We build welding cells for vehicle and machinery frames, and we want a six-axis arc welding robot arm on its own pedestal, delivered with wire feeder and torch. The cell's control cabinet and welding supply are bought separately.

1. Volume: 2,000 a year.
2. Payload 10 kg at the tool flange. Reach 2,010 mm from the robot's centre line to the wrist centre.
3. Load moments at the wrist: 22 N m about the roll and bend axes, 10 N m about the tool's own axis.
4. Speed: at least 170°/s on the three main axes, 360°/s on roll and bend, and 540°/s at the tool.
5. Fixtures stand all round the robot, so there may be no dead sector. Seams lie 400 to 1,400 mm above the floor and 600 to 1,500 mm from the centre line, and are mostly welded from above.
6. It returns to a taught point within 0.1 mm.
7. Welding: 300 A at 60 % duty, 1.2 mm steel wire. The torch cable is up to 30 mm thick and must not snag on fixtures. No welding current may pass through the robot.
8. If power fails, the arm stays where it is and knows its position on restart.
9. Interfaces: our torch mounts need a 62 mm spigot, eight M4 on a 56 mm circle, a 4 mm pin hole and a clear 50 mm bore. The arm must also fit our existing stands, which have four M16 holes on a 335 mm square.
10. Our floors are up to 10 mm out of level under one robot. Cables arrive in floor ducts.
11. Total mass at most 500 kg. The arm must be liftable by crane without its pedestal.
12. Surroundings: spatter, grinding dust and fume, in two shifts.
13. Works cost aim: 14,000 euros, without feeder and torch.

The designer's answer:

**Loads from the brief**

1. *The wrist.* 22 N m from 10 kg means a centre of mass 224 mm ahead of the bend axis. I put the flange 100 mm ahead of that axis, which leaves 124 mm for the tool.

2. *The shoulder, stretched out level.* I estimate 65 kg for the lower arm, 34 kg for elbow and feeder, 16 kg for the forearm and 4 kg for the wrist. All are to be weighed. The torque is (65 × 0.35 + 34 × 0.8 + 16 × 1.5 + 4 × 1.85 + 10 × 2.08) × 9.81 ≈ 1,000 N m. The elbow holds about 300 N m in the same way.

3. *The foot.* A hard stop at the shoulder can reach 4,000 N m. The arm's weight, 150 mm ahead of the centre line, adds about 200 N m, and an arm stopped upright pushes the shoulder forward with about 4,000 × 102 / 123 = 3,300 N (mass × lever over mass × lever²). That makes 5,900 N m at the base and 7,700 N m at the floor, for which pedestal and anchors are still to be calculated. What the jolt itself adds is to be measured.

**Reaching the seams**

4. *Link lengths.* The shoulder sits 150 mm forward of the centre line. The lower arm is 760 mm, the forearm axis lies 200 mm above the elbow and the wrist centre is 1,082 mm along it. So 150 + 760 + √(200² + 1,082²) = 2,010 mm.

5. *Pedestal height.* The highest, farthest seam, with the nozzle pointing down, puts the wrist centre about 1,290 mm from a shoulder 1,040 mm above the floor. Without the pedestal it would be about 1,640 mm of the 1,860 available, nearly stretched. So the pedestal raises the robot by 535 mm.

6. *Elbow drive at the elbow.* The alternative is to keep it at the shoulder and drive through a parallel rod. That would take about 18 kg off a 0.76 m lever, or 134 N m of the 1,000. The shoulder drive has that to spare, and the rod would limit folding and cross the harness. The rod loses. For the same reason there is no balancing spring.

**Keeping the torch cable out of the fixtures**

7. *A hollow forearm line.* A cable slung outside would be simple, but it catches on fixtures. I put the feeder behind the elbow, on the roll axis. The cable then runs straight through a liner of 38 mm bore, between the fork's prongs and out through the flange's 50 mm bore.

8. *Wrist motors in the fork's root.* Motors at the elbow would need concentric drive tubes exactly where the cable runs. They would save only 2 × 0.8 kg × 0.83 m × 9.81 = 13 N m at the elbow. So both lie crosswise in the fork, with one belt in each prong.

9. *Insulation.* The torch sits on a phenolic adapter. One set of screws holds the adapter to the flange and another holds the torch to the adapter; none joins torch and flange.

**A full turn with cables through the middle**

10. *Swivel drive.* A motor on the axis would force the harness round the outside. Instead the motor stands 110 mm to one side and drives a hollow reducer through a 24 to 86 tooth pair. The harness rises through a tube of 63 mm bore and twists over 460 mm.

11. *End stop.* A fixed stop cannot allow ±180°. A lug under the turret pushes a loose steel dog along a slot in the base, and it stops the arm 3° past each end.

**Torque and speed, axis by axis**

12. Rated torque is motor × ratio × efficiency, or the gearing's rating where that is lower.

| Axis | Motor | Ratio | Rated | Needed | Speed |
|---|---|---|---|---|---|
| Swivel | 8.3 N m | 131.7 | 850 N m | acceleration only | 197°/s |
| Shoulder | 18.6 N m | 141 | 1,600 N m | 1,000 N m | 190°/s |
| Elbow | 8.3 N m | 121 | 784 N m | 300 N m | 210°/s |
| Roll | 0.64 N m | 83.3 | 35 N m | about 25 N m | 410°/s |
| Bend | 0.48 N m | 83.3 | 26 N m | 24.4 N m | 410°/s |
| Twist | 0.48 N m | 52.5 | 15 N m | 10 N m | 610°/s |

Roll and bend include the wrist's own 2.4 N m. The fastest main motor turns at 190 / 6 × 141 = 4,465 rpm, against 4,500 allowed. The three main reducers are cycloidal, with bearings that carry the arm. Roll and bend use strain wave units. The roll unit's bearing takes 580 N m of tilt, and the level forearm puts about 200 N m on it.

13. *Twist play.* The pinion runs in an eccentric sleeve, set by two screws, and a shim sets the bevel pair. About 2.3 arcmin remain at the flange, or 0.04 mm at a wire tip 60 mm off the axis.

**Iron below the elbow, aluminium above**

14. *Lower arm.* Aluminium would need walls of 7 × 170 / 72 ≈ 16.5 mm for the same stiffness and would weigh only about a tenth less. Iron costs less per part, so the cost aim settles it: ductile iron, 7 mm walls. As a square-cornered box of 146 × 79 mm it sees 36 MPa at 4,000 N m; round corners raise that, but I expect less than 60 MPa. Fatigue at the core windows is to be worked out.

15. *Base and turret.* Both are cored sand castings, grey iron and ductile iron. When the arm tips over a corner, one base screw sees 5,900 / (0.335 × √2) = 12.5 kN, little for an M16.

16. *Elbow, forearm, fork and wrist.* These are A356. At 2,000 a year, steel dies pay for the forearm tube and the cast covers. The cored elbow housing and fork, and the wrist body, are sand-cast. Castings get draft, and 2.5 mm of stock on most milled faces.

17. *Pedestal and covers.* The pedestal is welded from laser-cut plate, and its top is faced after welding. Brackets and flat covers are cut and folded from stock sheet, with no tooling of their own.

18. *Levelling.* Six M16 screws hold the foot plate 16 mm off the floor, and six anchors draw it down.

**Bought parts and cabling**

- Six servo motors with spring brakes and battery-backed absolute encoders; five reducers; belts, bevel gears, bearings and seals.
- The shoulder's 50 mm seal runs at π × 0.05 × 4,465 / 60 = 11.7 m/s, so it is FKM.
- Two lever-locked plugs at the rear of the base, one for power and one for encoders.
- The arm harness goes up the centre tube, through a covered trough, over the shoulder and elbow, and under a domed cover. The wrist leads wind round the torch liner.
- The welding hose is tied to a plate on the lower arm.

**Building it up from the floor**

1. Weld, face and coat the pedestal; level and anchor it.
2. Join swivel reducer, turret and base; set them on two dowels.
3. Add the swivel motor, then shoulder reducer, lower arm and shoulder motor.
4. Add elbow reducer, housing and motor, then the roll drive, forearm tube and fork.
5. Build the wrist on the bench, slide it into the fork, and fit its reducer and trunnion. Pull in the arm harness, then fit the wrist motors and belts.
6. Fit the liner, close the covers, and add torch and feeder.

For service, the main reducers have a grease inlet and outlet. Wrist belts are reached under the fork covers, and the backup battery comes out with its own small cover. Reamed holes take gauge pins to find each axis's zero.

**Check against the brief**

1. Volume: the processes are chosen for 2,000 a year; casting and assembly times must yet confirm it.
2. Payload and reach: met by calculation, 10 kg and 2,010 mm.
3. Wrist moments: met for roll and twist at 35 and 15 N m rated, not shown for bend at 26. Bend has only 1.6 N m to spare, and the twist drive's reaction can take 10 / 14 / 0.8 = 0.9 N m of that. What the torch cable's stiffness adds is to be tested, and the wrist weighed; if they take the rest, bend needs a larger motor and reducer.
4. Speeds: met, lowest values 190, 410 and 610°/s.
5. All-round work: ±180°, with the seam range inside the reach, but the welding hose's slack for a full turn isn't shown and has to be laid out. At the nearest, lowest seams the torch's neck must be turned sideways, because the arm cannot fold far enough to point it straight outward.
6. Repeatability: to be tested. There is no encoder on the output side. Swivel gear play alone is 0.14 / 86 / 36.75 × 2,010 = 0.09 mm at full reach, and twist adds 0.04 mm: over 0.1 mm from both sides. The buyer must be asked whether taught points may be approached from one side; if not, the main axes need encoders on the output side, because a cycloidal reducer's own lost motion, typically up to 1 arcmin, is 0.6 mm at full reach.
7. Welding: heat isn't shown. The torch is rated at 350 A, the torch cable's 50 mm² core at 315 A for 60 % duty, and the cable way is 38 mm at its narrowest. The core's heating in the closed liner must be calculated, and a thicker one fitted if need be. Insulation is to be tested.
8. Power failure: brakes and battery are fitted; holding is to be tested.
9. Interfaces: met, with a 62 mm spigot, eight M4 on 56 mm, a 4 mm pin hole and a 50 mm bore at the flange, and four M16 on a 335 mm square at the base.
10. Floor: met, with 16 mm under the plate and hoods over the cables from the ducts.
11. Mass: met by estimate, about 405 kg. The lifting bracket is to be proof-loaded.
12. Spatter and dust: seals and covers are to be tested. Life in two shifts is open until bearing, gear and belt hours are calculated.
13. Cost: not costed. The iron lower arm, sheet covers and standard drives serve it.

Still open: the harness twists 390° per metre at the swivel's ends, where its stiffest lead bears 420°; a twist test must show that this lasts, or the free length must grow. Bending the wrist also turns the twist train, which the controller must correct; the buyer has yet to say whether the cabinet can.

design.py (build123d, millimetres) builds the pieces and their assembly, and ends with product, the parts list, where each made piece names the folder of its shop programs. Its other words: bodies: what moves as one, the first standing still; joins: how the copies of a body hold; joints: a tree, each at 0 in the pose drawn; stops: copies that meet at the end of a range; couples: gears, screws, belts and cables; followers: pushed along until they touch; order: each copy with the way it comes from, and how far; show: about six seconds of the product at work; stands: false if it is held, hung or bolted down; mounted: what a wall, door or bench holds; pushed: stays until it is moved on; yearly: how many are made in a year; spec: the ratings, loads, sizes and flows of such a product; drives: what moves each axis; tools: tool points with their payload; harnesses: wires and cables with their ends, holds and runs, cut to length. Part 1 of 5:

FILE: design.py
"""Six-axis arc welding robot of 2,010 reach, on its pedestal, with wire feeder and torch."""

import math
from functools import cache
from typing import NamedTuple

from build123d import *


# ---------------------------------------------------------------- axes
FLOOR_TO_BASE = 535
SHOULDER_X, SHOULDER_Z = 150, 505
LOWER_ARM, ELBOW_RISE, FOREARM, WRIST = 760, 200, 1082, 100
POSE = {"S": -24, "L": -55, "U": -78, "R": 0, "B": -31, "T": 0}
RANGE = {"S": (-180, 180), "L": (-105, 155), "U": (-86, 160), "R": (-150, 150), "B": (-135, 90), "T": (-210, 210)}

# Each link has a frame on its own axis: x forward, y to the robot's left, z up.
LINK = {"frame": Pos(0, 0, FLOOR_TO_BASE)}
LINK["turret"] = LINK["frame"] * Rot(0, 0, POSE["S"])
LINK["lower arm"] = LINK["turret"] * Pos(SHOULDER_X, 0, SHOULDER_Z) * Rot(0, POSE["L"], 0)
LINK["elbow"] = LINK["lower arm"] * Pos(0, 0, LOWER_ARM) * Rot(0, -POSE["U"], 0)
LINK["forearm"] = LINK["elbow"] * Pos(0, 0, ELBOW_RISE) * Rot(POSE["R"], 0, 0)
LINK["wrist"] = LINK["forearm"] * Pos(FOREARM, 0, 0) * Rot(0, -POSE["B"], 0)
LINK["flange"] = LINK["wrist"] * Pos(WRIST, 0, 0) * Rot(POSE["T"], 0, 0)

# ---------------------------------------------------------------- shop standards
X, Y, Z = Vector(1, 0, 0), Vector(0, 1, 0), Vector(0, 0, 1)
UP = (Align.CENTER, Align.CENTER, Align.MIN)
CUT = Mode.SUBTRACT
STOCK, SKIM, DRAFT, LEAD_IN = 2.5, 0.4, 1.2, 0.5  # castings' stock for milling and for disc grinding, and their draft; chamfer of seats
EDGE_BREAK = 0.4  # chamfer on the cut edges that a hand meets, where a piece is too large to tumble
THIN, SHEET, THICK, WALL_PLATE, HEAVY, PLATE = 1.9, 3.04, 4.76, 7.94, 9.53, 19.05  # stock sheet and plate
PITCH = {3: 0.5, 4: 0.7, 5: 0.8, 6: 1, 8: 1.25, 10: 1.5, 12: 1.75, 16: 2}
CLEARANCE = {3: 3.4, 4: 4.5, 5: 5.5, 6: 6.6, 8: 9, 10: 11, 12: 13.5, 16: 18}
HEAD = {3: 5.5, 4: 7, 5: 8.5, 6: 10, 8: 13, 10: 16, 12: 18, 16: 24}  # ISO 4762
SOCKET = {3: 2.5, 4: 3, 5: 4, 6: 5, 8: 6, 10: 8, 12: 10, 16: 14}


def level(z, x=0, y=0):
    """A plane that looks up; sketches on it are in x and y."""
    return Plane((x, y, z), X, Z)


def side(y, x=0, z=0):
    """A plane that looks to the robot's right; sketches on it are in x and z."""
    return Plane((x, y, z), X, -Y)


def across(x, y=0, z=0):
    """A plane that looks forward; sketches on it are in y and z."""
    return Plane((x, y, z), Y, X)


def flipped(plane):
    return Plane(plane.origin, plane.x_dir, -plane.z_dir)


def polar(radius, angle):
    return radius * math.cos(math.radians(angle)), radius * math.sin(math.radians(angle))


def spots(plane, *points):
    return [plane.from_local_coords(p) for p in points]


def ring(plane, diameter, count, start=0):
    return spots(plane, *(polar(diameter / 2, start + 360 * k / count) for k in range(count)))


def corners(plane, width, height):
    return spots(plane, *((i * width / 2, j * height / 2) for i in (-1, 1) for j in (-1, 1)))


# ---------------------------------------------------------------- machined features
class Bore(NamedTuple):
    """A round cut from at along way. kind: drill, tap, ream, spot (flat-bottomed), face (a milled face or relief), back (a screw's seat behind a flange) or seat (H7, with a lead-in)."""
    at: Vector
    way: Vector
    d: float
    depth: float
    kind: str = "drill"
    pitch: float = 0


class Flat(NamedTuple):
    """A milled face: what stands up to height above a round-cornered rectangle on the plane."""
    plane: Plane
    length: float
    width: float
    radius: float
    height: float = 5


class Bolts(NamedTuple):
    """Screws that go in along way at spots on a joint's face. grip: from that face back to the heads; sunk: depth of the counterbores."""
    size: int
    length: int
    spots: list
    way: Vector
    grip: float
    sunk: float = 0

    def clear(self):
        seats = [p - self.way * self.grip for p in self.spots]
        sunk = [Bore(p - self.way * self.sunk, self.way, HEAD[self.size] + 1, self.sunk, "spot") for p in seats if self.sunk]
        return sunk + [Bore(p, self.way, CLEARANCE[self.size], self.grip) for p in seats]

    def tapped(self, depth=None):
        depth = depth or math.ceil(self.length - self.grip + 2 * PITCH[self.size])
        return [Bore(p, self.way, self.size, depth, "tap", PITCH[self.size]) for p in self.spots]


def facing(plane, d, height=5):
    return Bore(plane.origin + plane.z_dir * height, -plane.z_dir, d, height, "face")


def seat(plane, d, depth, kind="seat"):
    return Bore(plane.origin, -plane.z_dir, d, depth, kind)


def within(place, bores):
    """Bores given in a link's frame, in the frame of the piece that stands at place."""
    plane = Plane(place)
    return [b._replace(at=plane.to_local_coords(b.at), way=plane.to_local_coords(plane.origin + b.way)) for b in bores]


def machine(*cuts):
    """Takes holes, seats and flats out of the piece being built."""
    for kinds in (("flat", "face", "back"), ("seat",), ("spot",), ("drill",), ("tap", "ream")):
        tools = []
        for cut in (c for c in cuts if getattr(c, "kind", "flat") in kinds):
            if isinstance(cut, Flat):
                tools.append(Solid.extrude(cut.plane * rounded(cut.length, cut.width, cut.radius), cut.plane.z_dir * cut.height))
                continue
            r, profile = cut.d / 2, [(cut.d / 2, 0), (cut.d / 2, cut.depth)]
            if cut.kind == "seat":
                profile[:1] = [(r + LEAD_IN, 0), (r, LEAD_IN)]
            if cut.kind == "tap":  # the tap drill goes three pitches deeper
                core = round(cut.d - cut.pitch + 0.01, 1) / 2
                profile += [(core, cut.depth), (core, cut.depth + 3 * cut.pitch)]
            tools.append(turned([(0, 0), *profile, (0, profile[-1][1])], Plane(cut.at, z_dir=cut.way)))
        for batch in [[tool] for tool in tools] if "flat" in kinds else filter(None, [tools]):
            add(batch, mode=CUT)


def threads(bores):
    return [{"male": False, "d": b.d, "pitch": b.pitch, "from": b.at, "to": b.at + b.way * b.depth} for b in bores if b.kind == "tap"]


# ---------------------------------------------------------------- sketches and bodies
def joined(arcs):
    """The face inside corners and arcs, each given by its points, with straight lines between them."""
    edges = []
    for arc, following in zip(arcs, arcs[1:] + arcs[:1]):
        if len(arc) == 3:
            edges.append(Edge.make_three_point_arc(*arc))
        if (following[0] - arc[-1]).length > 1e-6:
            edges.append(Edge.make_line(arc[-1], following[0]))
    face = Face(Wire(edges))
    return face if face.normal_at().Z > 0 else -face


def outline(*points):
    """A sketch through corners (x, y) or (x, y, radius)."""
    arcs = []
    for before, point, after in zip(points[-1:] + points[:-1], points, points[1:] + points[:1]):
        p, radius = Vector(*point[:2]), sum(point[2:])
        a, b = (Vector(*before[:2]) - p).normalized(), (Vector(*after[:2]) - p).normalized()
        half = math.radians(a.get_angle(b)) / 2
        arcs.append([p + a * radius / math.tan(half), p + (a + b).normalized() * radius * (1 / math.sin(half) - 1), p + b * radius / math.tan(half)] if radius else [p])
    return joined(arcs)


def rounded(length, width, radius=0, x=0, y=0):
    return outline(*((x + i * length / 2, y + j * width / 2, radius) for i, j in ((-1, -1), (1, -1), (1, 1), (-1, 1))))


def wrapped(circles, inset=0):
    """A sketch drawn anticlockwise like a belt round circles (x, y, radius); a negative radius is a hollow."""
    circles = [(Vector(x, y), r - inset) for x, y, r in circles]
    normals = [math.degrees(math.atan2((q - p).Y, (q - p).X) - math.acos((r - s) / (q - p).length)) for (p, r), (q, s) in zip(circles, circles[1:] + circles[:1])]
    arcs = []
    for (centre, r), start, end in zip(circles, normals[-1:] + normals[:-1], normals):
        sweep = (end - start) % 360 - 360 * (r < 0)
        arcs.append([centre + Vector(*polar(r, start + sweep * f)) for f in (0, 0.5, 1)])
    return joined(arcs)


def turned(profile, plane=Plane.XY):
    """A profile of (radius, height) or (radius, height, fillet), revolved about the plane's normal."""
    return plane * Solid.revolve(Plane.XZ * outline(*profile), 360, Axis.Z)


def boss(plane, d, height, edge=0, draft=DRAFT):
    """A round boss that stands on the plane."""
    return turned([(0, 0), (d / 2, 0), (d / 2 - height * math.tan(math.radians(draft)), height, edge), (0, height)], plane)


def rod(plane, d, height, edge=0):
    return boss(plane, d, height, edge, 0)


def pad(plane, sketch, height, edge=0, draft=DRAFT):
    """A sketch drawn up from the plane with draft, its far edge rounded."""
    with BuildPart() as part:
        extrude(sketch, height, taper=draft)
        if edge:
            fillet(part.faces().sort_by(Axis.Z)[-1].edges(), edge)
    return plane * part.part.solid()


def block(plane, sketch, height, edge=0):
    return pad(plane, sketch, height, edge, 0)


def slab(plane, sketch, above, below, edge=0, draft=DRAFT):
    """A sketch drawn both ways from a parting plane."""
    with BuildPart() as part:
        add(pad(plane, sketch, above, edge, draft))
        add(pad(plane, sketch, below, edge, draft).mirror(plane))
    return part.part


def scallops(plane, sketch, points, width, height):
    """Cast pockets for screw heads, each open to the nearest edge of the sketch."""
    ways = [sketch.outer_wire().closest_points(Vector(*p))[0] - Vector(*p) for p in points]
    return [pad(Plane(plane.location * Plane(Vector(*p), way, Z).location), rounded(2 * width, width, width / 2, width / 2), height, 0, -2) for p, way in zip(points, ways)]


def flowing(rows, plane, parting=0, wall=0, step=25):
    """A smooth body along the plane's x through rows (x, y0, y1, z0, z1, corner radius at z0, at z1), with draft from z = parting; with wall, the room inside."""
    rates = [[(v - u) / (b[0] - a[0]) for u, v in zip(a, b)] for a, b in zip(rows, rows[1:])]
    slopes = [rates[0], *([2 * p * q / (p + q) if p * q > 0 else 0 for p, q in zip(a, b)] for a, b in zip(rates, rates[1:])), rates[-1]]
    count, wires = round((rows[-1][0] - rows[0][0]) / step), []
    for i in range(count + 1):
        x = rows[0][0] + (rows[-1][0] - rows[0][0]) * i / count
        k = max(n for n in range(len(rows) - 1) if rows[n][0] <= x)
        h = rows[k + 1][0] - rows[k][0]
        t = (x - rows[k][0]) / h
        _, y0, y1, z0, z1, r0, r1 = ((1 + 2 * t) * (1 - t) ** 2 * a + t * (1 - t) ** 2 * h * p + t * t * (3 - 2 * t) * b + t * t * (t - 1) * h * q for a, b, p, q in zip(rows[k], rows[k + 1], slopes[k], slopes[k + 1]))
        y0, y1, z0, z1, r0, r1 = y0 + wall, y1 - wall, z0 + wall, z1 - wall, max(r0 - wall, 4), max(r1 - wall, 4)
        low, high = (abs(z - parting) * math.tan(math.radians(1.5 * DRAFT)) for z in (z0, z1))
        section = outline((y0, parting), (y0 + low, z0, r0), (y1 - low, z0, r0), (y1, parting), (y1 - high, z1, r1), (y0 + high, z1, r1))
        wires.append(plane * (across(x) * section.outer_wire()))
    return Solid.make_loft(wires)


def bend_radius(thickness):
    return thickness if thickness < HEAVY else 12


def fold(plane, start, end, angle, thickness, sketch):
    """Bends a flange from the sheet on the plane, along an edge with the flange to its left; returns the flange's plane.
    The flange's sketch has x along the edge and y outward from the bend."""
    a, b = spots(plane, start, end)
    edge = Plane(a, b - a, plane.z_dir)
    axis = Axis(edge.from_local_coords((0, 0, thickness + bend_radius(thickness) if angle > 0 else -bend_radius(thickness))), edge.x_dir * math.copysign(1, angle))
    revolve(edge * (Plane.XZ * rounded((b - a).length, thickness, 0, (b - a).length / 2, thickness / 2)), axis, abs(angle))
    turn = Axis((0, 0, 0), axis.direction)
    flange = Plane(axis.position + (a - axis.position).rotate(turn, abs(angle)), edge.x_dir, edge.z_dir.rotate(turn, abs(angle)))
    extrude(flange * sketch, thickness)
    return flange


def flap(length, height, radius=0):
    """A plain flange's sketch."""
    return outline((0, 0), (length, 0), (length, height, radius), (0, height, radius))


def tie_finger(root, height):
    """A flange's sketch that tapers to a bar for a cable tie."""
    a, b, bar = root / 2 - 6, root / 2 + 6, height - 18
    return outline((0, 0), (root, 0), (root, 0.2 * bar), (b, bar), (b, height, 3), (a, height, 3), (a, bar), (0, 0.2 * bar))


def half_tooth(pitch, thickness, r):
    """Half the angle that an involute tooth spans at radius r, from its thickness at the pitch radius."""
    involute = lambda a: math.tan(a) - a
    return math.degrees(thickness / (2 * pitch) + involute(PRESSURE) - involute(math.acos(min(pitch * math.cos(PRESSURE) / r, 1))))


def gear(module, teeth, shift, backlash):
    """Involute teeth, the first on +x."""
    pitch = module * teeth / 2
    base, root, tip = pitch * math.cos(PRESSURE), pitch - module * (1.25 - shift), pitch + module * (1 + shift)
    half = lambda r: half_tooth(pitch, module * (math.pi / 2 + 2 * shift * math.tan(PRESSURE)) - backlash, r)
    low, arcs = max(root, base), []
    flank = (low, (low + tip) / 2, tip)
    for at in (360 * k / teeth for k in range(teeth)):
        arcs += [[Vector(*polar(r, at - half(r))) for r in flank], [Vector(*polar(r, at + half(r))) for r in flank[::-1]]]
        arcs += [[Vector(*polar(root, a))] for a in (at + half(root), at + 360 / teeth - half(root)) if root < base]
    return joined(arcs)


def belt_centres(small, large, teeth):
    """Distance between two pulleys under a toothed belt, from the three tooth counts."""
    free, step = (teeth - (small + large) / 2) * BELT_PITCH, (large - small) * BELT_PITCH / math.pi
    return (free + math.sqrt(free ** 2 - 2 * step ** 2)) / 4


# ---------------------------------------------------------------- bought drives; sizes of their classes
class Servo(NamedTuple):
    flange: float
    flange_thickness: float
    pilot: float
    pilot_height: float
    circle: float
    shaft: float
    shaft_length: float
    stator: float  # lengths of the three sections behind the flange's face
    brake: float
    encoder: float
    encoder_d: float
    hand: int = 1  # the way that its sockets face


class Cycloid(NamedTuple):
    """Heights count from the output face."""
    output: float
    body: float
    flange: float
    flange_from: float
    flange_to: float
    length: float


LARGE_SERVO = Servo(180, 18, 114.3, 3, 200, 35, 55, 128, 56, 40, 104)
MEDIUM_SERVO = Servo(130, 12, 110, 4, 145, 22, 52, 108, 42, 36, 86, -1)
ROLL_SERVO = Servo(60, 7, 50, 3, 70, 14, 17, 54, 30, 18, 44)
WRIST_SERVO = Servo(40, 7, 30, 2.5, 46, 8, 18, 66, 34, 20, 38)
S_CYCLOID = Cycloid(170, 199, 250, 40, 62, 73)
L_CYCLOID = Cycloid(184, 202, 238, 30, 55, 104)
U_CYCLOID = Cycloid(140, 160, 189, 31, 51, 74)
RATIO = {"S": 36.75, "L": 141, "U": 121, "R": 50, "B": 50}  # of the reducers alone
BACKLASH, PILOT_PLAY = 0.03, 0.02  # taken off each tooth in the wrist; the middle of H7 on a reducer's h7 pilot
NIP, RUBBER_FIT = 0.05, 0.2  # a clamped bearing ring stands proud of its seat; a rubber part is larger than its bore
PRESSURE = math.radians(20)
S_MODULE, S_PINION, S_WHEEL = 2, 24, 86
S_BACKLASH = 0.07  # taken off each tooth of this pair, whose centres are fixed
T_MODULE, T_PINION, T_WHEEL, T_SHIFT = 1, 12, 84, 0.3
BEVEL_PINION, BEVEL_WHEEL = 15, 30
BELT_PITCH, BELT_WIDTH, PULLEY_WIDTH = 3, 8, 11  # HTD 3M
R_BELT, B_BELT, T_BELT = (48, 80, 111), (24, 40, 233), (16, 60, 184)  # teeth: motor's pulley, driven pulley, belt
SHAFT_FLAT = 1  # depth of the flat that drives each small pulley
CROSS_PINS = {BEVEL_PINION: (2, 12, 18.2, 13), BEVEL_WHEEL: (2.5, 16, 13.5, 17)}  # ISO 8752 by bevel gear: diameter, length, distance from the apex, hub

# ---------------------------------------------------------------- pedestal, in the base's frame
PEDESTAL, TOP_PLATE, FOOT_LENGTH, FOOT_WIDTH, FOOT_TOP = 476, 494, 500, 640, -500
TOP_FACED = 18  # what is left of the top plate when it is faced after welding
WALL_HEIGHT = -FOOT_TOP - TOP_FACED
END_WALL_X = PEDESTAL / 2 - 8  # outer face; the side walls stand past it for the weld
LEVELLERS = [Vector(x * s, -298 * s, FOOT_TOP) for s in (1, -1) for x in (-228, -28, 178)]
ANCHORS = [Vector(-p.X, p.Y, p.Z) for p in LEVELLERS]
DUCT_HOODS = {"Rear": (-1, 134, 228, 180), "Front": (1, 134, 200, 112)}  # side, length, width, height
HOOD_BOLTS = {name: Bolts(6, 10, spots(across(s * END_WALL_X, 0, height - 20 - FLOOR_TO_BASE), (-width / 2 - 16, 0), (width / 2 + 16, 0)), X * -s, THIN) for name, (s, _, width, height) in DUCT_HOODS.items()}
REGULATOR_AT = Vector(-328, -160, -90)
REGULATOR_BOLTS = Bolts(6, 10, spots(across(-END_WALL_X, REGULATOR_AT.Y, -60), (-44, 0), (44, 0)), X, 3)
EARTH_END_BOLTS = Bolts(6, 10, spots(across(-END_WALL_X), (-70, -50), (-40, -50)), X, 1.6)
CABLE_SLOT_AT, CABLE_SLOT = (42, -130), (130, 70)  # in the rear wall

# ---------------------------------------------------------------- base
BOLT_SQUARE, FOOT_HEIGHT, DRUM_R, DRUM_TOP, DRUM_WALL = 335, 22, 198, 155, 11
DECK_UNDER, DECK_TOP, WELL_FLOOR = 68, 93, 88  # the inner deck
RIBS, RIB, RIB_UNDER, RIB_RING, OUTLET_ANGLE = 8, 12, 42, 98, 100  # a ring and ribs under the deck; the grease outlet runs over one of them
BOX_REAR, BOX_WIDTH, BOX_TOP, SWITCH_PAD = -313, 220, 138, 148
S_OUTPUT_Z, S_TUBE, S_TUBE_TOP = 90, 70, 222
BASE_BOLTS = Bolts(16, 40, corners(level(0), BOLT_SQUARE, BOLT_SQUARE), -Z, FOOT_HEIGHT - 1, 2)
BASE_DOWELS = spots(level(0), (172, 135), (-172, -135))  # a refitted robot finds its taught seams again
S_OUTPUT_BOLTS = Bolts(12, 40, ring(level(S_OUTPUT_Z), 140, 9), Z, S_OUTPUT_Z - DECK_UNDER)
S_TUBE_BOLTS = Bolts(5, 14, ring(level(DECK_UNDER), 86, 4, 45), Z, 5)
S_TUBE_PROFILE = [(34, 0), (50, 0), (50, 5), (S_TUBE / 2, 5), (S_TUBE / 2, S_TUBE_TOP - DECK_UNDER + 3), (S_TUBE / 2 - 0.7, S_TUBE_TOP - DECK_UNDER + 5), (32.5, S_TUBE_TOP - DECK_UNDER + 5), (31.5, S_TUBE_TOP - DECK_UNDER + 4), (31.5, 2.5)]
PANEL_X = BOX_REAR - THICK  # outer face of the connector plate
PANEL_BOLTS = Bolts(6, 12, spots(across(BOX_REAR, 0, BOX_TOP / 2), *((y, z) for y in (-99, -33, 33, 99) for z in (-60, 60))), X, THICK)
SOCKET_AT = {"power": Vector(PANEL_X, 68, BOX_TOP / 2), "encoder": Vector(PANEL_X, 16, BOX_TOP / 2)}
SOCKET_HOLES = {"power": (32, 103), "encoder": (32, 83)}  # bulkhead housings of the heavy-duty connectors, sizes 16B and 10B
SOCKET_BOLTS = {name: Bolts(4, 8, corners(across(*at), *SOCKET_HOLES[name]), X, 4) for name, at in SOCKET_AT.items()}
BATTERY_DOOR = across(PANEL_X, -54, 80)
DOOR_BOLTS = Bolts(4, 8, corners(BATTERY_DOOR, 66, 62), X, SHEET)
TRAY_BOLTS = Bolts(3, 8, spots(across(BOX_REAR, BATTERY_DOOR.origin.Y, 37), (-20, 0), (20, 0)), X, THICK)
TRAY_TOP = 21
BOARD_SIZE, BOARD_HOLES, SPACER = (72, 60), (62, 50), 6
BOARD_AT = Vector(-258, BATTERY_DOOR.origin.Y, TRAY_TOP + SPACER)
BATTERY_BOLTS = Bolts(3, 5, spots(BATTERY_DOOR, (-20, 0), (20, 0)), -X, 2)  # the battery comes out with its cover
BOARD_BOLTS = Bolts(3, 5, corners(level(BOARD_AT.Z, BOARD_AT.X, BOARD_AT.Y), *BOARD_HOLES), -Z, 1.6)
SWITCH_COVER_X, SWITCH_COVER, PILLAR = -294, (62, 160), 70
PILLARS = Bolts(5, 8, spots(level(SWITCH_PAD, SWITCH_COVER_X), (-8, -62), (14, 62)), -Z, 0)
SWITCH_COVER_BOLTS = Bolts(5, 10, [p + Z * PILLAR for p in PILLARS.spots], -Z, THIN)
SWITCH_AT = Vector(-272, 0, SWITCH_PAD)  # reports that the arm points to the rear
SWITCH_LEAD_HOLE = Bore(SWITCH_AT + Y * -52, -Z, 16, 18)
SWITCH_BOLTS = Bolts(4, 30, spots(level(SWITCH_PAD, SWITCH_AT.X), (-11, 0), (11, 0)), -Z, 22)
EARTH_BOLT = Bolts(6, 12, spots(level(FOOT_HEIGHT), (-128, -176)), -Z, 1.6)
BASE_CLIP = Plane((-RIB_RING - RIB / 2, 8, RIB_UNDER - 1), -Y, -Z)  # a P-clip stands on each such plane, its screw toward x

# ---------------------------------------------------------------- turret
RIM_R, RIM_UNDER, TUB_UNDER, TUB_FLOOR, TUB_TOP, TUB_WALL = 230, 157, 172, 183, 272, 8
TUB = [(-106, -172, 12), (72, -150, 32), (132, -50, 56), (120, 60, 68), (62, 130, 60), (-96, 152, 32), (-166, 62, 40), (-204, -18, 12)]
S_CASE_Z = S_OUTPUT_Z + S_CYCLOID.flange_to
S_MOTOR_ANGLE, S_MOTOR_Z, S_GEAR_Z, S_GEAR_WIDTH, S_ROOF = 80, 232, 180, 18, 207
S_MOTOR_XY = polar(S_MODULE * (S_PINION + S_WHEEL) / 2, S_MOTOR_ANGLE)
S_MOTOR = Plane((*S_MOTOR_XY, S_MOTOR_Z), Y, -Z)
S_CASE_BOLTS = Bolts(10, 40, [p for k, p in enumerate(ring(level(S_CASE_Z), 230, 16, S_MOTOR_ANGLE)) if k % 8], Z, S_CYCLOID.flange_to - S_CYCLOID.flange_from)
S_GEAR_BOLTS = Bolts(5, 20, ring(level(S_GEAR_Z + 2), 86, 6, S_MOTOR_ANGLE), -Z, 11, 5)
S_MOTOR_BOLTS = Bolts(8, 25, ring(S_MOTOR, MEDIUM_SERVO.circle, 4, 45), -Z, MEDIUM_SERVO.flange_thickness)
HUB_R, CHEEK_OUTER, L_CASE_Y, L_MOTOR_Y = 125, -76, -80, -8
CHEEK_INNER, CHEEK_WALL, CHEEK_WINDOWS, CHEEK_WINDOW = -10, 11, [(122, 270), (76, 352)], 46  # the cheek is a closed box with two core windows
CHEEK = [(-10, 196, 18), (164, 196, 18), (241, 278, -60), (SHOULDER_X, SHOULDER_Z, HUB_R + 2), (2, 428, 30)]
SHROUD = [(250, 186, 170, 125), (290, 190, 170, 122), (340, 214, 190, 96), (385, 236, 222, 52), (420, 253, 250, 14)]  # z, front x, x and y of the free edge
L_OUTPUT_Y = L_CASE_Y - L_CYCLOID.flange_to
L_MOTOR = Plane((SHOULDER_X, L_MOTOR_Y, SHOULDER_Z), Z, -Y)
L_CASE_BOLTS = Bolts(10, 45, ring(side(L_CASE_Y, SHOULDER_X, SHOULDER_Z), 221, 12, 15), Y, L_CYCLOID.flange_to - L_CYCLOID.flange_from)
L_MOTOR_BOLTS = Bolts(12, 30, ring(L_MOTOR, LARGE_SERVO.circle, 4, 45), -Y, LARGE_SERVO.flange_thickness)
TAB_FRONT, TAB_TOP, TAB_Y = 196, 680, -56
STOP_BOLTS = Bolts(6, 30, spots(across(TAB_FRONT, TAB_Y), (0, 652), (0, 668)), -X, 19, 6.4)
COVER_TOP, DECK_NOTCH_X, DECK_TIE_Y, DECK_TIES, POST = TUB_TOP + SHEET, -104, 125, (288, 356), 48
DECK_BOLTS = Bolts(5, 12, spots(level(TUB_TOP), (-10, -173), (-112, -166), (-158, -92), (-202, -18), (-190, 82), (-112, 168)), -Z, SHEET)
BRACKET_FROM, BRACKET_ANGLE, BRACKET_LENGTH, SHACKLE_HOLE = (-66, -96), 124, 186, 12
BRACKET = Plane((*BRACKET_FROM, COVER_TOP + HEAVY + bend_radius(HEAVY)), (*polar(1, BRACKET_ANGLE), 0), (*polar(1, BRACKET_ANGLE - 90), 0))
BRACKET_BOLTS = Bolts(10, 25, [Vector(p.X, p.Y, TUB_TOP) for p in spots(BRACKET, (50, 0, 33), (146, 0, 33))], -Z, SHEET + HEAVY)
TROUGH_CLIP = Plane((-158, -32, 200), X, Z)
AXIS_CLIP = Plane((20, L_MOTOR_Y, 540), X, Y)  # the harness twists from the base up to here
RAMP_CLIP = Plane((80, -124, 306), (1, 0, -0.2), (-0.07, -0.94, -0.35))

# ---------------------------------------------------------------- lower arm
ARM_PLANE, ARM_PARTING, ARM_WALL = Plane((0, 0, 0), Z, Y), -135, 7
# along, rear, front, outer, inner, edge radius outside, inside
ARM_ROWS = [(0, -123, 123, -180, -115, 10, 4), (60, -109, 112, -180, -115, 12, 5), (130, -88, 96, -182, -113, 18, 10), (210, -76, 80, -186, -111, 26, 15), (290, -72, 74, -189, -110, 28, 16),
            (470, -72, 73, -186, -108, 28, 16), (580, -70, 68, -172, -99, 24, 18), (680, -70, 68, -157, -88, 16, 16), (LOWER_ARM, -76, 76, -153, -82, 12, 6)]
ARM_HUB_FACE, ARM_TOP_FACE, ARM_PAD, ARM_PAD_Z = -118, -85, -193, 378
ARM_WINDOWS, ARM_WINDOW = (320, 480), 58  # core windows on the inner side
CLUSTER = [(76, -26), (68, -11), (68, 11), (76, 26), (52, 0), (82, 0)]  # radius and angle of six screws
L_OUTPUT_BOLTS = Bolts(10, 55, spots(side(L_OUTPUT_Y), *(polar(r, a + turn) for turn in (34, 154, 274) for r, a in CLUSTER)), Y, 36, 10)
U_OUTPUT_Y = -88
U_OUTPUT_BOLTS = Bolts(10, 80, ring(side(U_OUTPUT_Y, 0, LOWER_ARM), 104, 10), -Y, 63, 11)
GUARD_WIDTH, GUARD_LENGTH, GUARD_HEIGHT = 60, 176, 46
GUARD_BOLTS = Bolts(6, 12, corners(side(ARM_PAD, 0, ARM_PAD_Z), 96, 140), Y, SHEET)
HOSE_PLATE_Y = ARM_PAD - GUARD_HEIGHT
HOSE_PLATE_BOLTS = Bolts(5, 8, corners(side(HOSE_PLATE_Y, 0, ARM_PAD_Z), 30, 96), Y, SHEET)
CLINCH_HOLES = [Bore(p, Y, 6.4, SHEET) for p in HOSE_PLATE_BOLTS.spots]
HOSE_TIES, HARNESS_TIES = (262, 490), (304, 452)

# ---------------------------------------------------------------- elbow housing
U_CASE_Y, U_MOTOR_Y = U_OUTPUT_Y + U_CYCLOID.flange_to, 15
U_MOTOR = Plane((0, U_MOTOR_Y, 0), Z, -Y)
NECK = [(0, 0, 106), (238, 146, 24), (238, 200, 24), (124, 200, 24), (62, 146, -36), (-84, 92, 18)]
NECK_ROOM = [(125, 24, 14), (226, 146, 12), (127, 152, 14), (62, 146, -46), (92, 84, 14)]
NECK_NEAR, NECK_FAR = 42, 38
BARREL_R, BARREL_REAR, BARREL_FRONT = 77, 95, 272
DOME_CENTRE, DOME_Y, DOME_HEIGHT, DOME_WALL, TAIL_ANGLE = (182, 190), -100, 58, 4, 228
DOME = [(*DOME_CENTRE, 86), (152, 222, 46), (142, 186, 44), (160, 156, 46)]
TAIL = Plane((DOME_CENTRE[0], DOME_Y, DOME_CENTRE[1]), (polar(1, TAIL_ANGLE)[0], 0, polar(1, TAIL_ANGLE)[1]), -Y)  # x runs out through the harness's mouth
TAIL_END, TAIL_WIDTH, TAIL_HEIGHT = 104, 76, 50
FINGER_ROOT, FINGER_ANGLE = 96, 35  # the finger that lifts the harness over the lower arm
FINGER = Plane(TAIL.location * Pos(FINGER_ROOT, 0, 2 * SHEET) * Rot(0, -FINGER_ANGLE, 0) * Pos(0, 0, -2 * SHEET))
EYE = (-70, -138)
SHELF_Z = 107
U_CASE_BOLTS = Bolts(8, 60, ring(side(U_CASE_Y), 174, 12), -Y, U_MOTOR_Y - U_CASE_Y - 9, 9)
U_MOTOR_BOLTS = Bolts(8, 30, ring(U_MOTOR, MEDIUM_SERVO.circle, 4, 45), -Y, MEDIUM_SERVO.flange_thickness)
DOME_BOLTS = Bolts(4, 16, spots(side(DOME_Y, *DOME_CENTRE), *(polar(80.5, a) for a in (-72, -26, 26, 72))) + spots(side(DOME_Y), (123, 250)), Y, 6)
TAIL_BOLTS = Bolts(5, 60, spots(TAIL, (92, -29), (92, 29)), Y, TAIL_HEIGHT)
CAP_BOLTS = Bolts(5, 16, ring(across(BARREL_REAR, 0, ELBOW_RISE), 108, 4, 45), X, 7)
R_OUTPUT_X, R_INPUT_X, R_MOTOR_X = 302, 240, 222
R_BODY, R_FLANGE, R_FLANGE_LENGTH, R_RACE, R_OUTPUT, R_BORE = 112, 142, 21, 111, 100, 58
R_MOTOR = Plane((R_MOTOR_X, -belt_centres(*R_BELT), ELBOW_RISE), -Y, X)
R_CASE_BOLTS = Bolts(5, 30, ring(across(BARREL_FRONT, 0, ELBOW_RISE), 131, 12, 15), -X, R_FLANGE_LENGTH - 5, 5)
R_PULLEY_BOLTS = Bolts(3, 16, ring(across(R_INPUT_X, 0, ELBOW_RISE), 65, 4, 45), X, PULLEY_WIDTH + 0.5)
R_MOTOR_BOLTS = Bolts(4, 8, ring(R_MOTOR, ROLL_SERVO.circle, 4, 45), -X, SHEET)
R_BRACKET_BOLTS = Bolts(5, 14, spots(side(DOME_Y), (200, 250), (200, 130)), Y, SHEET)
R_SLACK, R_TAKE_UP = 5.5, 1.5  # the motor's plate slides so far in to take the belt, and so far out to tighten it
R_SLIDE_BOLTS = Bolts(5, 8, spots(across(R_MOTOR_X, DOME_Y - 16, ELBOW_RISE), (0, -22), (0, 22)), -X, SHEET)  # they stand clear of the dome's rim, where a driver reaches them
MOUTH_LEAN = 4  # of the mouth's sides, where the halves of the die shut on each other
MOUTH_WIDTH, MOUTH_SEAL_X, MOUTH_SEAL, MOUTH_SQUEEZE, MOUTH_HOLE = 46, 89, 6, 1, (0, 21, 22)
FINGER_BOLTS = Bolts(5, 14, spots(TAIL, (FINGER_ROOT - 12, -12), (FINGER_ROOT - 12, 12)), Y, SHEET)
SHELF_BOLTS = Bolts(8, 20, corners(level(SHELF_Z, -46, -10), 52, 24), -Z, THICK)
FEEDER_UNDER = SHELF_Z + THICK
FEEDER = [(-264, 124, 10), (-70, 124, 10), (-48, 220, 300), (-54, 312, 16), (-248, 314, 16), (-280, 220, 200)]
FEEDER_BOLTS = Bolts(6, 30, corners(level(FEEDER[0][1], -180, 15), 100, 110), Z, FEEDER[0][1] - SHELF_Z)
FEEDER_NEAR, FEEDER_WIDTH = -70, 170
HOSE_END, HOSE_OUT = Vector(54, -128, 162), Vector(-0.35, -0.87, -0.35).normalized()

# ---------------------------------------------------------------- forearm
FOREARM_PLANE = Plane((0, 0, 0), X, -Y)
ROLL_FLANGE_FRONT, TUBE_FLANGE, TUBE_END, TUBE_WALL = 308, 11, 690, 7
# along, bottom, top, left, right, edge radii
TUBE_ROWS = [(312, -57, 57, -56, 56, 50, 50), (420, -59, 60, -56, 56, 46, 46), (620, -59, 62, -56, 56, 44, 44), (655, -66, 63, -62, 62, 40, 40), (680, -83, 63, -76, 76, 34, 34), (696, -85, 63, -78, 78, 32, 32)]
ROOT_ROWS = [(684, -85, 63, -78, 78, 32, 32), (702, -84, 63, -78, 78, 30, 30), (735, -60, 62, -76, 76, 22, 22), (790, -24, 60, -74, 74, 14, 14)]
TUBE_PANEL, TUBE_PANEL_Y, HAND_HOLES, HAND_HOLE = (492, -4), 64, (430, 560), 36  # the hand holes are under the left panel's cover
TUBE_COVER = flipped(side(TUBE_PANEL_Y, *TUBE_PANEL))
TUBE_COVER_BOLTS = Bolts(4, 8, spots(TUBE_COVER, *((x, z) for x in (-132, -44, 44, 132) for z in (-23, 23))), -Y, THIN)
PASSAGE = 50  # clear way for the torch cable through axis T
# The torch cable passes axis R in a liner that stands still with the elbow; the wrist motors' four leads lie outside it, within the guide tube
LINER_D, LINER_WALL, LINER_HOLE, GUIDE_BORE = 41.275, 1.6, 46, 53
ROLL_FLANGE_PROFILE = [(72, -28), (75.5, -28), (76, -27.5), (76, 5.5), (75.5, 6), (50, 6), (50, 8.5), (49.5, 9), (29, 9), (28.5, 8.5), (28.5, 0), (50.02, 0), (50.02, -7.5), (50.52, -8), (72, -8)]
GUIDE_PROFILE = [(27.5, -84), (28.3, -84), (28.3, -1), (28.545, 0), (28.545, 9), (31, 9), (31, 12), (28, 12), (GUIDE_BORE / 2, 10.5), (GUIDE_BORE / 2, -83)]
R_OUTPUT_BOLTS = Bolts(5, 16, ring(across(R_OUTPUT_X), 80, 10), -X, 9)
TUBE_BOLTS = Bolts(6, 25, spots(across(ROLL_FLANGE_FRONT), *(polar(68, s * a + turn) for a in (47, 66) for s in (1, -1) for turn in (0, 180))), -X, TUBE_FLANGE)
FORK = [(716, -10, 18), (820, -1029, -1000), (FOREARM, 0, 56), (870, -925, 1000), (716, 57, 18)]
FORK_FACE, FORK_GAP, FORK_RIM, BELT_FLOOR, MOTOR_SEAT, ROOT_WALL, BRIDGE_FRONT = 90, 71, 10.5, 77, 75, 708, 898  # face, gap, belt floor and motor seat are half widths
FORK_COVER, FORK_COVER_WALL = 12, 3.5
FORK_BOLTS = Bolts(8, 35, spots(across(TUBE_END), *((s * y, z) for s in (1, -1) for y, z in ((42, 38), (40, -6), (34, -56)))), -X, ROOT_WALL - TUBE_END)
FORK_DOWELS = spots(across(TUBE_END), (-44, -30), (44, -30))
COVER_SPOTS = [(722, 69), (830, 69), (940, 66.5), (1036, 56), (1132.5, 0), (1036, -44), (940, -30), (830, -23), (722, -22)]
COVER_BOLTS = {s: Bolts(4, 12, spots(side(s * FORK_FACE), *COVER_SPOTS), Y * -s, 4) for s in (-1, 1)}
WRIST_MOTOR_Z, GLAND_Y, GLAND_Z, GLAND_CIRCLE = 44, -10, 40, 8.5
B_MOTOR = Plane((FOREARM - math.sqrt(belt_centres(*B_BELT) ** 2 - WRIST_MOTOR_Z ** 2), -MOTOR_SEAT, WRIST_MOTOR_Z), -X, -Y)
T_MOTOR = Plane((FOREARM - math.sqrt(belt_centres(*T_BELT) ** 2 - WRIST_MOTOR_Z ** 2), MOTOR_SEAT, WRIST_MOTOR_Z), -X, Y)
B_SLOPE, T_SLOPE = (math.degrees(math.asin(WRIST_MOTOR_Z / belt_centres(*drive))) for drive in (B_BELT, T_BELT))
WRIST_MOTOR_BOLTS = {a: Bolts(4, 8, ring(m, WRIST_SERVO.circle, 4, 45), -m.z_dir, SHEET) for a, m in (("B", B_MOTOR), ("T", T_MOTOR))}
MOTOR_PLATE_SLOTS = [(46, -9), (46, 9), (-29, 0)]
MOTOR_PLATE_BOLTS = {a: Bolts(4, 12, spots(m, *MOTOR_PLATE_SLOTS), -m.z_dir, SHEET) for a, m in (("B", B_MOTOR), ("T", T_MOTOR))}
PULLEY_Y = MOTOR_SEAT + WRIST_SERVO.shaft_length + 0.5 - PULLEY_WIDTH  # inner face of the wrist's pulleys

# ---------------------------------------------------------------- wrist
B_OUTPUT_Y, B_FLANGE_Y, B_OUTPUT, B_BODY, B_FLANGE = -37, -48, 56, 66, 86
B_CASE_BOLTS = Bolts(4, 14, ring(side(B_FLANGE_Y, FOREARM), 77, 8, 22.5), Y, 7)
B_OUTPUT_BOLTS = Bolts(4, 14, spots(side(B_OUTPUT_Y), *(polar(24, a + turn) for a in (70, 90, 110) for turn in (0, 180))), -Y, 8)
B_BEARING, B_BEARING_Y, B_FLOAT = (50, 65, 7), 73, 0.4  # the reducer locates the wrist; this bearing's outer ring floats each way in its seat
RETAINER_Y = B_BEARING_Y + B_BEARING[2] + B_FLOAT
RETAINER_BOLTS = Bolts(3, 8, ring(side(RETAINER_Y, FOREARM), 75, 4), -Y, THIN)
TRUNNION_Y = 68
INPUT_BEARING, PINION_BEARING = (6, 19, 6), (8, 22, 7)
TRUNNION_PROFILE = [(10, 0), (26.5, 0), (27, 0.5), (27, 5), (25.01, 5), (25.01, 13.5), (24.5, 14), (9.8, 14), (9.495, 13.7), (9.495, 8), (8.2, 8), (8.2, 7), (9.495, 7), (9.495, 0.5)]  # seats 19 M6
TRUNNION_BOLTS = Bolts(4, 16, corners(side(TRUNNION_Y), 23, 33), -Y, 9.5, 4.5)
HEAD_OUTLINE = [(0, 0, 64), (-30, -60, 14), (22, -60, 14), (59, -44, 14), (59, 22, 14)]
HEAD_REAR, HEAD_PARTING, HEAD_FRONT = 57, 75, 89
# The pinion's sleeve is eccentric. Two set screws on its flat turn it until the teeth have 0.015 of play, and lock it; a shim at its end leaves the bevel gears 0.03: 2.3 arcmin at the flange.
T_SET_IN, SLEEVE_THROW, SLEEVE_FLAT, SLEEVE_SHIM = 0.06, 0.4, 14.5, 0.5
T_OFFSET = T_MODULE * (T_PINION + T_WHEEL) / 2 - T_SET_IN
T_BEARING, RING_GEAR_X, SLEEVE_X, SLEEVE_D, SLEEVE_LENGTH = (70, 100, 13), 64, 18, 34, 36
SLEEVE_AXIS = across(0, T_OFFSET, SLEEVE_THROW)
SLEEVE_PROFILE = [(9.7, 0), (16.48, 0), (16.99, 0.5), (16.99, SLEEVE_LENGTH - 0.5), (16.48, SLEEVE_LENGTH), (9.7, SLEEVE_LENGTH)]
HUB_SEAL, HUB_SEAL_X = (55, 63, 5), 58.5  # runs on the ring gear's hub
CLAMP_BOLTS = Bolts(3, 10, ring(across(HEAD_FRONT), 112, 8, 22.5), -X, 2.8, 3.2)
CLAMP_PROFILE = [(44, 0), (61, 0), (61, 5.5), (60.5, 6), (44.5, 6), (44, 5.5)]
FLANGE_PROFILE = [(25.5, -27), (26.68, -27), (26.98, -26.7), (26.98, NIP - 24), (34.5, NIP - 24), (35.01, -23.5), (35.01, -11), (40, -11), (40, -4.5), (39.5, -4), (31, -4), (31, -0.4), (30.6, 0), (PASSAGE / 2, 0), (PASSAGE / 2, -26.5)]
RING_GEAR_BOLTS = Bolts(3, 14, ring(across(-24), 62, 6, 15), X, 8.7, 3.3)
TOOL_BOLTS = Bolts(4, 16, ring(across(0), 56, 8, 22.5), -X, 10, 34)
TOOL_PIN = spots(across(0), (0, 28))
ADAPTER_PROFILE = [(31.52, -3), (42.5, -3), (43, -2.5), (43, 34), (58, 34), (59, 35), (59, 43.5), (58.5, 44), (22.5, 44), (22, 43.5), (22, 1), (23, 0), (31.02, 0), (31.02, -2.5)]
TORCH_X, NECK_X, NECK_BEND_X, NECK_RADIUS, NECK_ANGLE, NOZZLE = 44, 168, 256, 50, 45, 50
TORCH_BOLTS = Bolts(4, 20, ring(across(TORCH_X), 107, 4, 45), -X, 9, 5)
NOZZLE_PLANE = Plane((NECK_BEND_X + polar(NECK_RADIUS, NECK_ANGLE)[1], 0, NECK_RADIUS - polar(NECK_RADIUS, NECK_ANGLE)[0]), Y, (polar(1, NECK_ANGLE)[0], 0, polar(1, NECK_ANGLE)[1]))

# O-rings by their bores, each squeezed from 2.5 to 2
CORD, GROOVE_DEPTH, GROOVE_WIDTH = 2.5, 2, 3.4
CASE_RINGS = {unit: (unit.body - 2 * GROOVE_DEPTH, unit.flange_to + 3.5) for unit in (S_CYCLOID, L_CYCLOID, U_CYCLOID)}  # bore, height
CARRIER_RINGS = {S_CYCLOID: (S_TUBE - 1, 8), L_CYCLOID: (36, GROOVE_DEPTH - CORD / 2), U_CYCLOID: (124, GROOVE_DEPTH - CORD / 2)}

L_PORT_R, BEVEL_PORT_X = 98, -18  # grease ports beside motor L's flange, and behind the driver's holes in the wrist
# Grease ports: link, mouth, way in, depth. Each reducer has them on both sides, so that new grease drives the old through it
GREASE = {"turret": [(Vector(-62, 46, S_TUBE_TOP), -Z, 17), (Vector(76, 16, S_TUBE_TOP), -Z, 17), (Vector(SHOULDER_X + L_PORT_R, L_MOTOR_Y, SHOULDER_Z), -Y, 26), (Vector(SHOULDER_X - L_PORT_R, L_MOTOR_Y, SHOULDER_Z), -Y, 26)],
          "lower arm": [(Vector(0, ARM_ROWS[0][3] - 1, 0), Y, 47), (Vector(0, ARM_ROWS[-1][3], LOWER_ARM), Y, 66)],
          "elbow": [(p, (Y * p.Y - p).normalized(), 40) for p in spots(side(-16), polar(NECK[0][2], 195))],
          "wrist": [(Vector(70, -64, 0), Y, 21), (Vector(70, TRUNNION_Y + 1, -24), -Y, 34), (Vector(BEVEL_PORT_X, T_OFFSET, 31), -Z, 16), (Vector(BEVEL_PORT_X, T_OFFSET, -35.5), Z, 22)]}
OUTLET_D, OUTLET_DEPTH, OUTLET_Z = 13, 125, (DECK_UNDER + WELL_FLOOR) / 2  # through the middle of the base's deck
OUTLET = Plane((*polar(DRUM_R - 1.5, OUTLET_ANGLE), OUTLET_Z), Z, (*polar(-1, OUTLET_ANGLE), 0))
S_OUTLET = [Bore(OUTLET.origin, OUTLET.z_dir, 16, 12, "tap", 1.5), Bore(OUTLET.origin, OUTLET.z_dir, OUTLET_D, OUTLET_DEPTH), Bore(Vector(*polar(76, OUTLET_ANGLE), S_OUTPUT_Z), -Z, 8, S_OUTPUT_Z - OUTLET_Z)]
CLIPS = {"frame": [(BASE_CLIP, 24)], "turret": [(TROUGH_CLIP, 18), (RAMP_CLIP, 35), (AXIS_CLIP, 24)]}

# ---------------------------------------------------------------- end stops and zero holes
OVERRUN, S_OVERRUN = 1, 3  # degrees from each end of a range to its stop
# S turns more than once round between its stops, so a lug under the turret pushes a dog to either end of a slot in the base.
DOG_R, DOG_WIDTH, DOG_LENGTH, DOG_LUG, DOG_LUG_UNDER, DOG_FLOOR = 166, 25, 34, 24, DRUM_TOP + 3, 147
DOG_TRAVEL = round((DOG_LENGTH + DOG_LUG) / 2 + DOG_R * math.radians(S_OVERRUN))
DOG_SLOT = DOG_LENGTH + 2 * DOG_TRAVEL
BUFFER_D, BUFFER_HEIGHT, BUFFER_STUD, LUG_LENGTH, WEB_LENGTH = 25, 10, 8, 36, 60


class Stop(NamedTuple):
    """A striker on the lower arm's inner face, with a buffer on each flank, and the two lugs that it meets on the next link."""
    limits: tuple
    axis: float  # along the lower arm
    angle: float
    radius: float
    size: float
    root: float  # y of the striker's root, of its buffers and of the lugs' roots
    y: float
    lug_root: float

    def place(self):
        return Pos(0, 0, self.axis) * Rot(0, self.angle, 0) * Pos(0, 0, self.radius)

    def flank(self, size, root):
        return size / 2 - abs(self.y - root) * math.tan(math.radians(DRAFT))

    def striker(self):
        return self.place() * pad(flipped(side(self.root)), rounded(self.size, self.size, 3), self.y - self.root + BUFFER_D / 2 + 1, 1)

    def web(self):
        """Ties the striker to the arm's outer wall and to the solid hub, which feeds it as the casting freezes."""
        return self.place() * block(side(self.root + 14), rounded(0.8 * self.size, WEB_LENGTH, 6, 0, 0.4 * self.size - WEB_LENGTH / 2), 90)

    def tip(self):
        return self.place().position + Y * (self.y + BUFFER_D / 2 + 1)

    def holes(self):
        flanks = [Plane(self.place() * Plane((s * self.flank(self.size, self.root), self.y, 0), Z, (*polar(1, 90 - s * (90 - DRAFT)), 0)).location) for s in (-1, 1)]
        return [Bore(flank.origin, -flank.z_dir, 6, BUFFER_STUD + 1, "tap", PITCH[6]) for flank in flanks]

    def lugs(self):
        x = self.flank(self.size, self.root) + BUFFER_HEIGHT + self.flank(LUG_LENGTH, self.lug_root)
        return [Rot(0, self.angle + limit + s * OVERRUN, 0) * pad(side(self.lug_root, s * x, self.radius), rounded(LUG_LENGTH, self.size, 4), self.lug_root - self.y + BUFFER_D / 2 + 1, 1) for s, limit in zip((-1, 1), self.limits)]


STOPS = {"L": Stop(RANGE["L"], 0, 2, 158, 40, -116, -93, -66), "U": Stop(RANGE["U"], LOWER_ARM, 194, 114, 30, -96, -60, 0)}

# With an axis at zero, a gauge pin passes from one link's reamed hole into the next one's. R takes a gauge with two pins, and T one that sits on the tool flange.
S_ZERO, L_ZERO, U_ZERO, B_ZERO = Vector(-208, -66, 0), Vector(-6, 0, 147), Vector(-28, 0, -111), Vector(44, 0, -26)
ZERO_HOLES = {name: [Bore(at, way, d, depth, "ream") for at, way, d, depth in holes] for name, holes in {
    "Base": [(S_ZERO + Z * SWITCH_PAD, -Z, 6, 8)],
    "Turret": [(S_ZERO + Z * RIM_UNDER, Z, 6, 26), (L_ZERO + Vector(SHOULDER_X, TAB_Y - 16, SHOULDER_Z), Y, 6, 32)],
    "Lower arm": [(L_ZERO + Y * -79, -Y, 6, 8), (U_ZERO + Vector(0, -46, LOWER_ARM), -Y, 6, 8)],
    "Elbow housing": [(U_ZERO - Y * NECK_NEAR, Y, 6, NECK_NEAR), (Vector(BARREL_FRONT - 9, 0, ELBOW_RISE + BARREL_R), -Z, 4, 7)],
    "Roll flange": [(Vector(ROLL_FLANGE_FRONT - 7, 0, BARREL_R - 1), -Z, 4, 6)],
    "Fork": [(B_ZERO + Vector(FOREARM, FORK_FACE, 0), -Y, 4, FORK_FACE - FORK_GAP)],
    "Wrist body": [(B_ZERO + Y * (TRUNNION_Y + 1), -Y, 4, 6), (Vector(HEAD_FRONT, 24, -63), -X, 4, 6)]}.items()}


def grease_ports(link):
    d = 6 if link == "wrist" else 10
    return [cut for at, way, depth in GREASE[link] for cut in (Bore(at, way, d, 10, "tap", 1), Bore(at, way, d - 2, depth))]


def clip_bolt(plane, d):
    return Bolts(6, 12, spots(plane, (d / 2 + 9, 0)), -plane.z_dir, 2)


def clip_holes(link):
    return [hole for plane, d in CLIPS[link] for hole in clip_bolt(plane, d).tapped()]

# ================================================================ pedestal
FOOT_CUTS = [Bore(p, -Z, 16, PLATE, "tap", PITCH[16]) for p in LEVELLERS]
TOP_CUTS = BASE_BOLTS.tapped(TOP_FACED) + [Bore(p, -Z, 12, TOP_FACED, "ream") for p in BASE_DOWELS]
SPARE_HOLES = [Bore(p, Y, 10, WALL_PLATE) for at in ((-172, -106), (172, -106), (0, -214)) for p in corners(side(-PEDESTAL / 2, *at), 52, 106)]  # for valves and boxes
WALL_CUTS = {"Rear": [hole for bolts in (HOOD_BOLTS["Rear"], REGULATOR_BOLTS, EARTH_END_BOLTS) for hole in bolts.tapped(WALL_PLATE)], "Front": HOOD_BOLTS["Front"].tapped(WALL_PLATE)}


def make_foot_plate():
    with BuildPart() as plate:
        with BuildSketch(level(FOOT_TOP - PLATE)):
            RectangleRounded(FOOT_LENGTH, FOOT_WIDTH, 6)
            RectangleRounded(340, 340, 40, mode=CUT)
            with Locations(*[(p.X, p.Y) for p in ANCHORS]):
                Circle(10, mode=CUT)
        extrude(amount=PLATE)
        machine(*FOOT_CUTS)
    return plate.part


def make_top_plate():
    with BuildPart() as plate:
        with BuildSketch(level(-TOP_FACED)):
            RectangleRounded(TOP_PLATE, TOP_PLATE, 8)
            Circle(140, mode=CUT)
        extrude(amount=TOP_FACED)
        machine(*TOP_CUTS)
    return plate.part


def make_side_wall():
    with BuildPart() as wall:
        with BuildSketch(side(WALL_PLATE - PEDESTAL / 2)):
            with Locations((0, FOOT_TOP + WALL_HEIGHT / 2)):
                Rectangle(PEDESTAL, WALL_HEIGHT)
            with Locations((0, -94)):
                RectangleRounded(46, 46, 4, mode=CUT)
        extrude(amount=WALL_PLATE)
        machine(*SPARE_HOLES)
    return wall.part


def end_wall(name):
    way, _, width, height = DUCT_HOODS[name]
    with BuildPart() as wall:
        with BuildSketch(across(way * (END_WALL_X - WALL_PLATE / 2))):
            with Locations((0, FOOT_TOP + WALL_HEIGHT / 2)):
                Rectangle(PEDESTAL - 2 * WALL_PLATE, WALL_HEIGHT)
            with Locations((0, FOOT_TOP + height / 2 - 14)):  # cable way under the hood
                RectangleRounded(width - 50, height - 64, 15, mode=CUT)
            if name == "Rear":
                with Locations(CABLE_SLOT_AT):
                    SlotOverall(*CABLE_SLOT, mode=CUT)
        extrude(amount=WALL_PLATE / 2, both=True)
        machine(*WALL_CUTS[name])
    return wall.part


def make_rear_wall():
    return end_wall("Rear")


def make_front_wall():
    return end_wall("Front")


def duct_hood(name):
    """Covers the cables between the floor duct and the pedestal."""
    way, length, width, height = DUCT_HOODS[name]
    bend, half, drop = 2 * THIN, width / 2 - 2 * THIN, height - 2 * THIN - 3
    top = Plane((way * END_WALL_X, 0, height - THIN - FLOOR_TO_BASE), X * way, Z)
    span, step = length - 2 * bend - 2, height - 52
    with BuildPart() as hood:
        extrude(top * rounded(length - 2 * bend, 2 * half, 0, length / 2), THIN)
        fold(top, (length - bend, half - 2), (length - bend, 2 - half), -90, THIN, flap(2 * half - 4, drop - 60))
        cheek = [(0, 0), (span, 0), (span, drop), (22, drop), (22, step), (0, step)]  # stepped over the foot plate
        left = fold(top, (bend, half), (bend + span, half), -90, THIN, outline(*cheek))
        right = fold(top, (bend + span, -half), (bend, -half), -90, THIN, outline(*[(span - u, v) for u, v in cheek[::-1]]))
        fold(left, (0, 4), (0, step), 90, THIN, flap(step - 4, 24, 4))
        fold(right, (span, step), (span, 4), 90, THIN, flap(step - 4, 24, 4))
        machine(*HOOD_BOLTS[name].clear())
    return hood.part


def make_rear_duct_hood():
    return duct_hood("Rear")


def make_front_duct_hood():
    return duct_hood("Front")


# ================================================================ base
@cache
def base_skin():
    with BuildPart() as skin:
        add(boss(level(-STOCK), 2 * DRUM_R, DRUM_TOP + STOCK, 2))
        add(pad(level(-STOCK), rounded(BOLT_SQUARE + 48, BOLT_SQUARE + 48, 22), FOOT_HEIGHT + STOCK, 3))
        add(boss(level(-STOCK), 2 * DRUM_R + 14, FOOT_HEIGHT + STOCK + 2, 6))
        add(pad(level(-STOCK), rounded(180, BOX_WIDTH + 6, 8, BOX_REAR + 85), BOX_TOP + STOCK, 3))  # connector box
        add(pad(level(BOX_TOP - 2), rounded(130, 166, 6, BOX_REAR + 67), SWITCH_PAD - BOX_TOP + 2, 2))
        split(bisect_by=across(BOX_REAR - SKIM))
        inside = DRUM_R - DRUM_WALL - 3
        well = turned([(0, DECK_TOP + STOCK), (94, DECK_TOP + STOCK), (100, WELL_FLOOR, 5), (inside - 2, WELL_FLOOR, 8), (inside, DRUM_TOP + 1), (0, DRUM_TOP + 1)])  # for the reducer
        add(well - pad(level(DECK_UNDER, -DOG_R - 7), rounded(60, DOG_SLOT + 38, 10), DRUM_TOP - DECK_UNDER), mode=CUT)  # a ledge carries the stop dog
    return skin.part


@cache
def base_room():
    """Under the deck and inside the connector box."""
    with BuildPart() as room:
        inside = DRUM_R - DRUM_WALL
        add(turned([(0, -STOCK), (inside, -STOCK), (inside - 2, DECK_UNDER - STOCK, 8), (32, DECK_UNDER - STOCK), (32, DECK_TOP + STOCK), (0, DECK_TOP + STOCK)]))
        add(block(across(BOX_REAR + 18), rounded(BOX_WIDTH - 16, BOX_TOP - 16, 10, 0, BOX_TOP / 2), 92, 6))
        add(block(across(BOX_REAR - 8), rounded(BOX_WIDTH - 36, BOX_TOP - 34, 8, 0, BOX_TOP / 2), 30))
        add(block(across(-220), rounded(BOX_WIDTH - 30, 52, 8, 0, 36), 80))
        add(pad(level(DECK_UNDER - 10, -DOG_R - 2), rounded(26, DOG_SLOT, 10), DOG_FLOOR - DECK_UNDER - 2, 4))  # under the stop dog's ledge
        add(turned([(RIB_RING - 1, DECK_UNDER), (RIB_RING, RIB_UNDER, 3), (RIB_RING + RIB, RIB_UNDER, 3), (RIB_RING + RIB + 1, DECK_UNDER)]), mode=CUT)
        rib = pad(flipped(level(DECK_UNDER, RIB_RING + 50)), rounded(92, RIB + 1), DECK_UNDER - RIB_UNDER - 1, 3)
        with PolarLocations(0, RIBS, OUTLET_ANGLE):
            add(rib, mode=CUT)
        add(boss(BASE_CLIP.shift_origin(BASE_CLIP.from_local_coords((12, 10))).offset(-26), 40, 26, 2), mode=CUT)
    return room.part


BASE_CUTS = [
    Flat(flipped(level(0, -55)), 600, 480, 31.5, STOCK + 0.5), Flat(flipped(across(BOX_REAR, 0, BOX_TOP / 2)), 260, 180, 31.5, 6),
    facing(flipped(level(DECK_UNDER)), 186, 3), facing(level(DECK_TOP), 200, 3), seat(level(DECK_TOP), S_CYCLOID.output + PILOT_PLAY, DECK_TOP - S_OUTPUT_Z), seat(flipped(level(DECK_UNDER)), S_TUBE + 0.04, S_OUTPUT_Z - DECK_UNDER + 1),
    *BASE_BOLTS.clear(), *S_OUTPUT_BOLTS.clear(), *S_TUBE_BOLTS.tapped(), *PANEL_BOLTS.tapped(), *PILLARS.tapped(), *SWITCH_BOLTS.tapped(), *EARTH_BOLT.tapped(), *clip_holes("frame"),
    SWITCH_LEAD_HOLE._replace(depth=SWITCH_LEAD_HOLE.depth + 2), *[Bore(p, Z, 12.03, FOOT_HEIGHT, "ream") for p in BASE_DOWELS],
    Flat(level(DOG_FLOOR, -DOG_R), DOG_WIDTH + 0.6, DOG_SLOT, 5, DRUM_TOP - DOG_FLOOR), *S_OUTLET, *ZERO_HOLES["Base"],
]


def make_base():
    with BuildPart() as base:
        add(base_skin())
        add(base_room(), mode=CUT)
        machine(*BASE_CUTS)
        add(turned([(0, 0), (OUTLET_D / 2, 0), (0, 0.3 * OUTLET_D)], OUTLET.offset(OUTLET_DEPTH)), mode=CUT)  # the outlet ends in its drill's point
    return base.part


def make_stop_dog():
    with BuildPart() as dog:
        extrude(level(DOG_FLOOR, -DOG_R) * rounded(DOG_WIDTH, DOG_LENGTH, 5), PLATE)
    return dog.part


PANEL_CUTS = TRAY_BOLTS.clear() + [hole for bolts in (*SOCKET_BOLTS.values(), DOOR_BOLTS) for hole in bolts.tapped(THICK)]


def make_connector_plate():
    with BuildPart() as plate:
        extrude(across(PANEL_X) * rounded(BOX_WIDTH - 2, BOX_TOP - 1, 5, 0, BOX_TOP / 2), THICK)
        for name, at in SOCKET_AT.items():
            extrude(across(*at) * rounded(35, SOCKET_HOLES[name][1] - 18, 3), THICK, mode=CUT)
        extrude(BATTERY_DOOR * rounded(54, 56, 6), THICK, mode=CUT)
        machine(*PANEL_BOLTS.clear(), *PANEL_CUTS)
    return plate.part


def make_battery_cover():
    with BuildPart() as cover:
        extrude(BATTERY_DOOR.offset(-SHEET) * rounded(78, 74, 5), SHEET)
        machine(*DOOR_BOLTS.clear(), *BATTERY_BOLTS.tapped(SHEET))
    return cover.part


TRAY_CUTS = TRAY_BOLTS.tapped(SHEET) + [hole._replace(at=hole.at - Z * SPACER) for hole in BOARD_BOLTS.tapped(SHEET)]
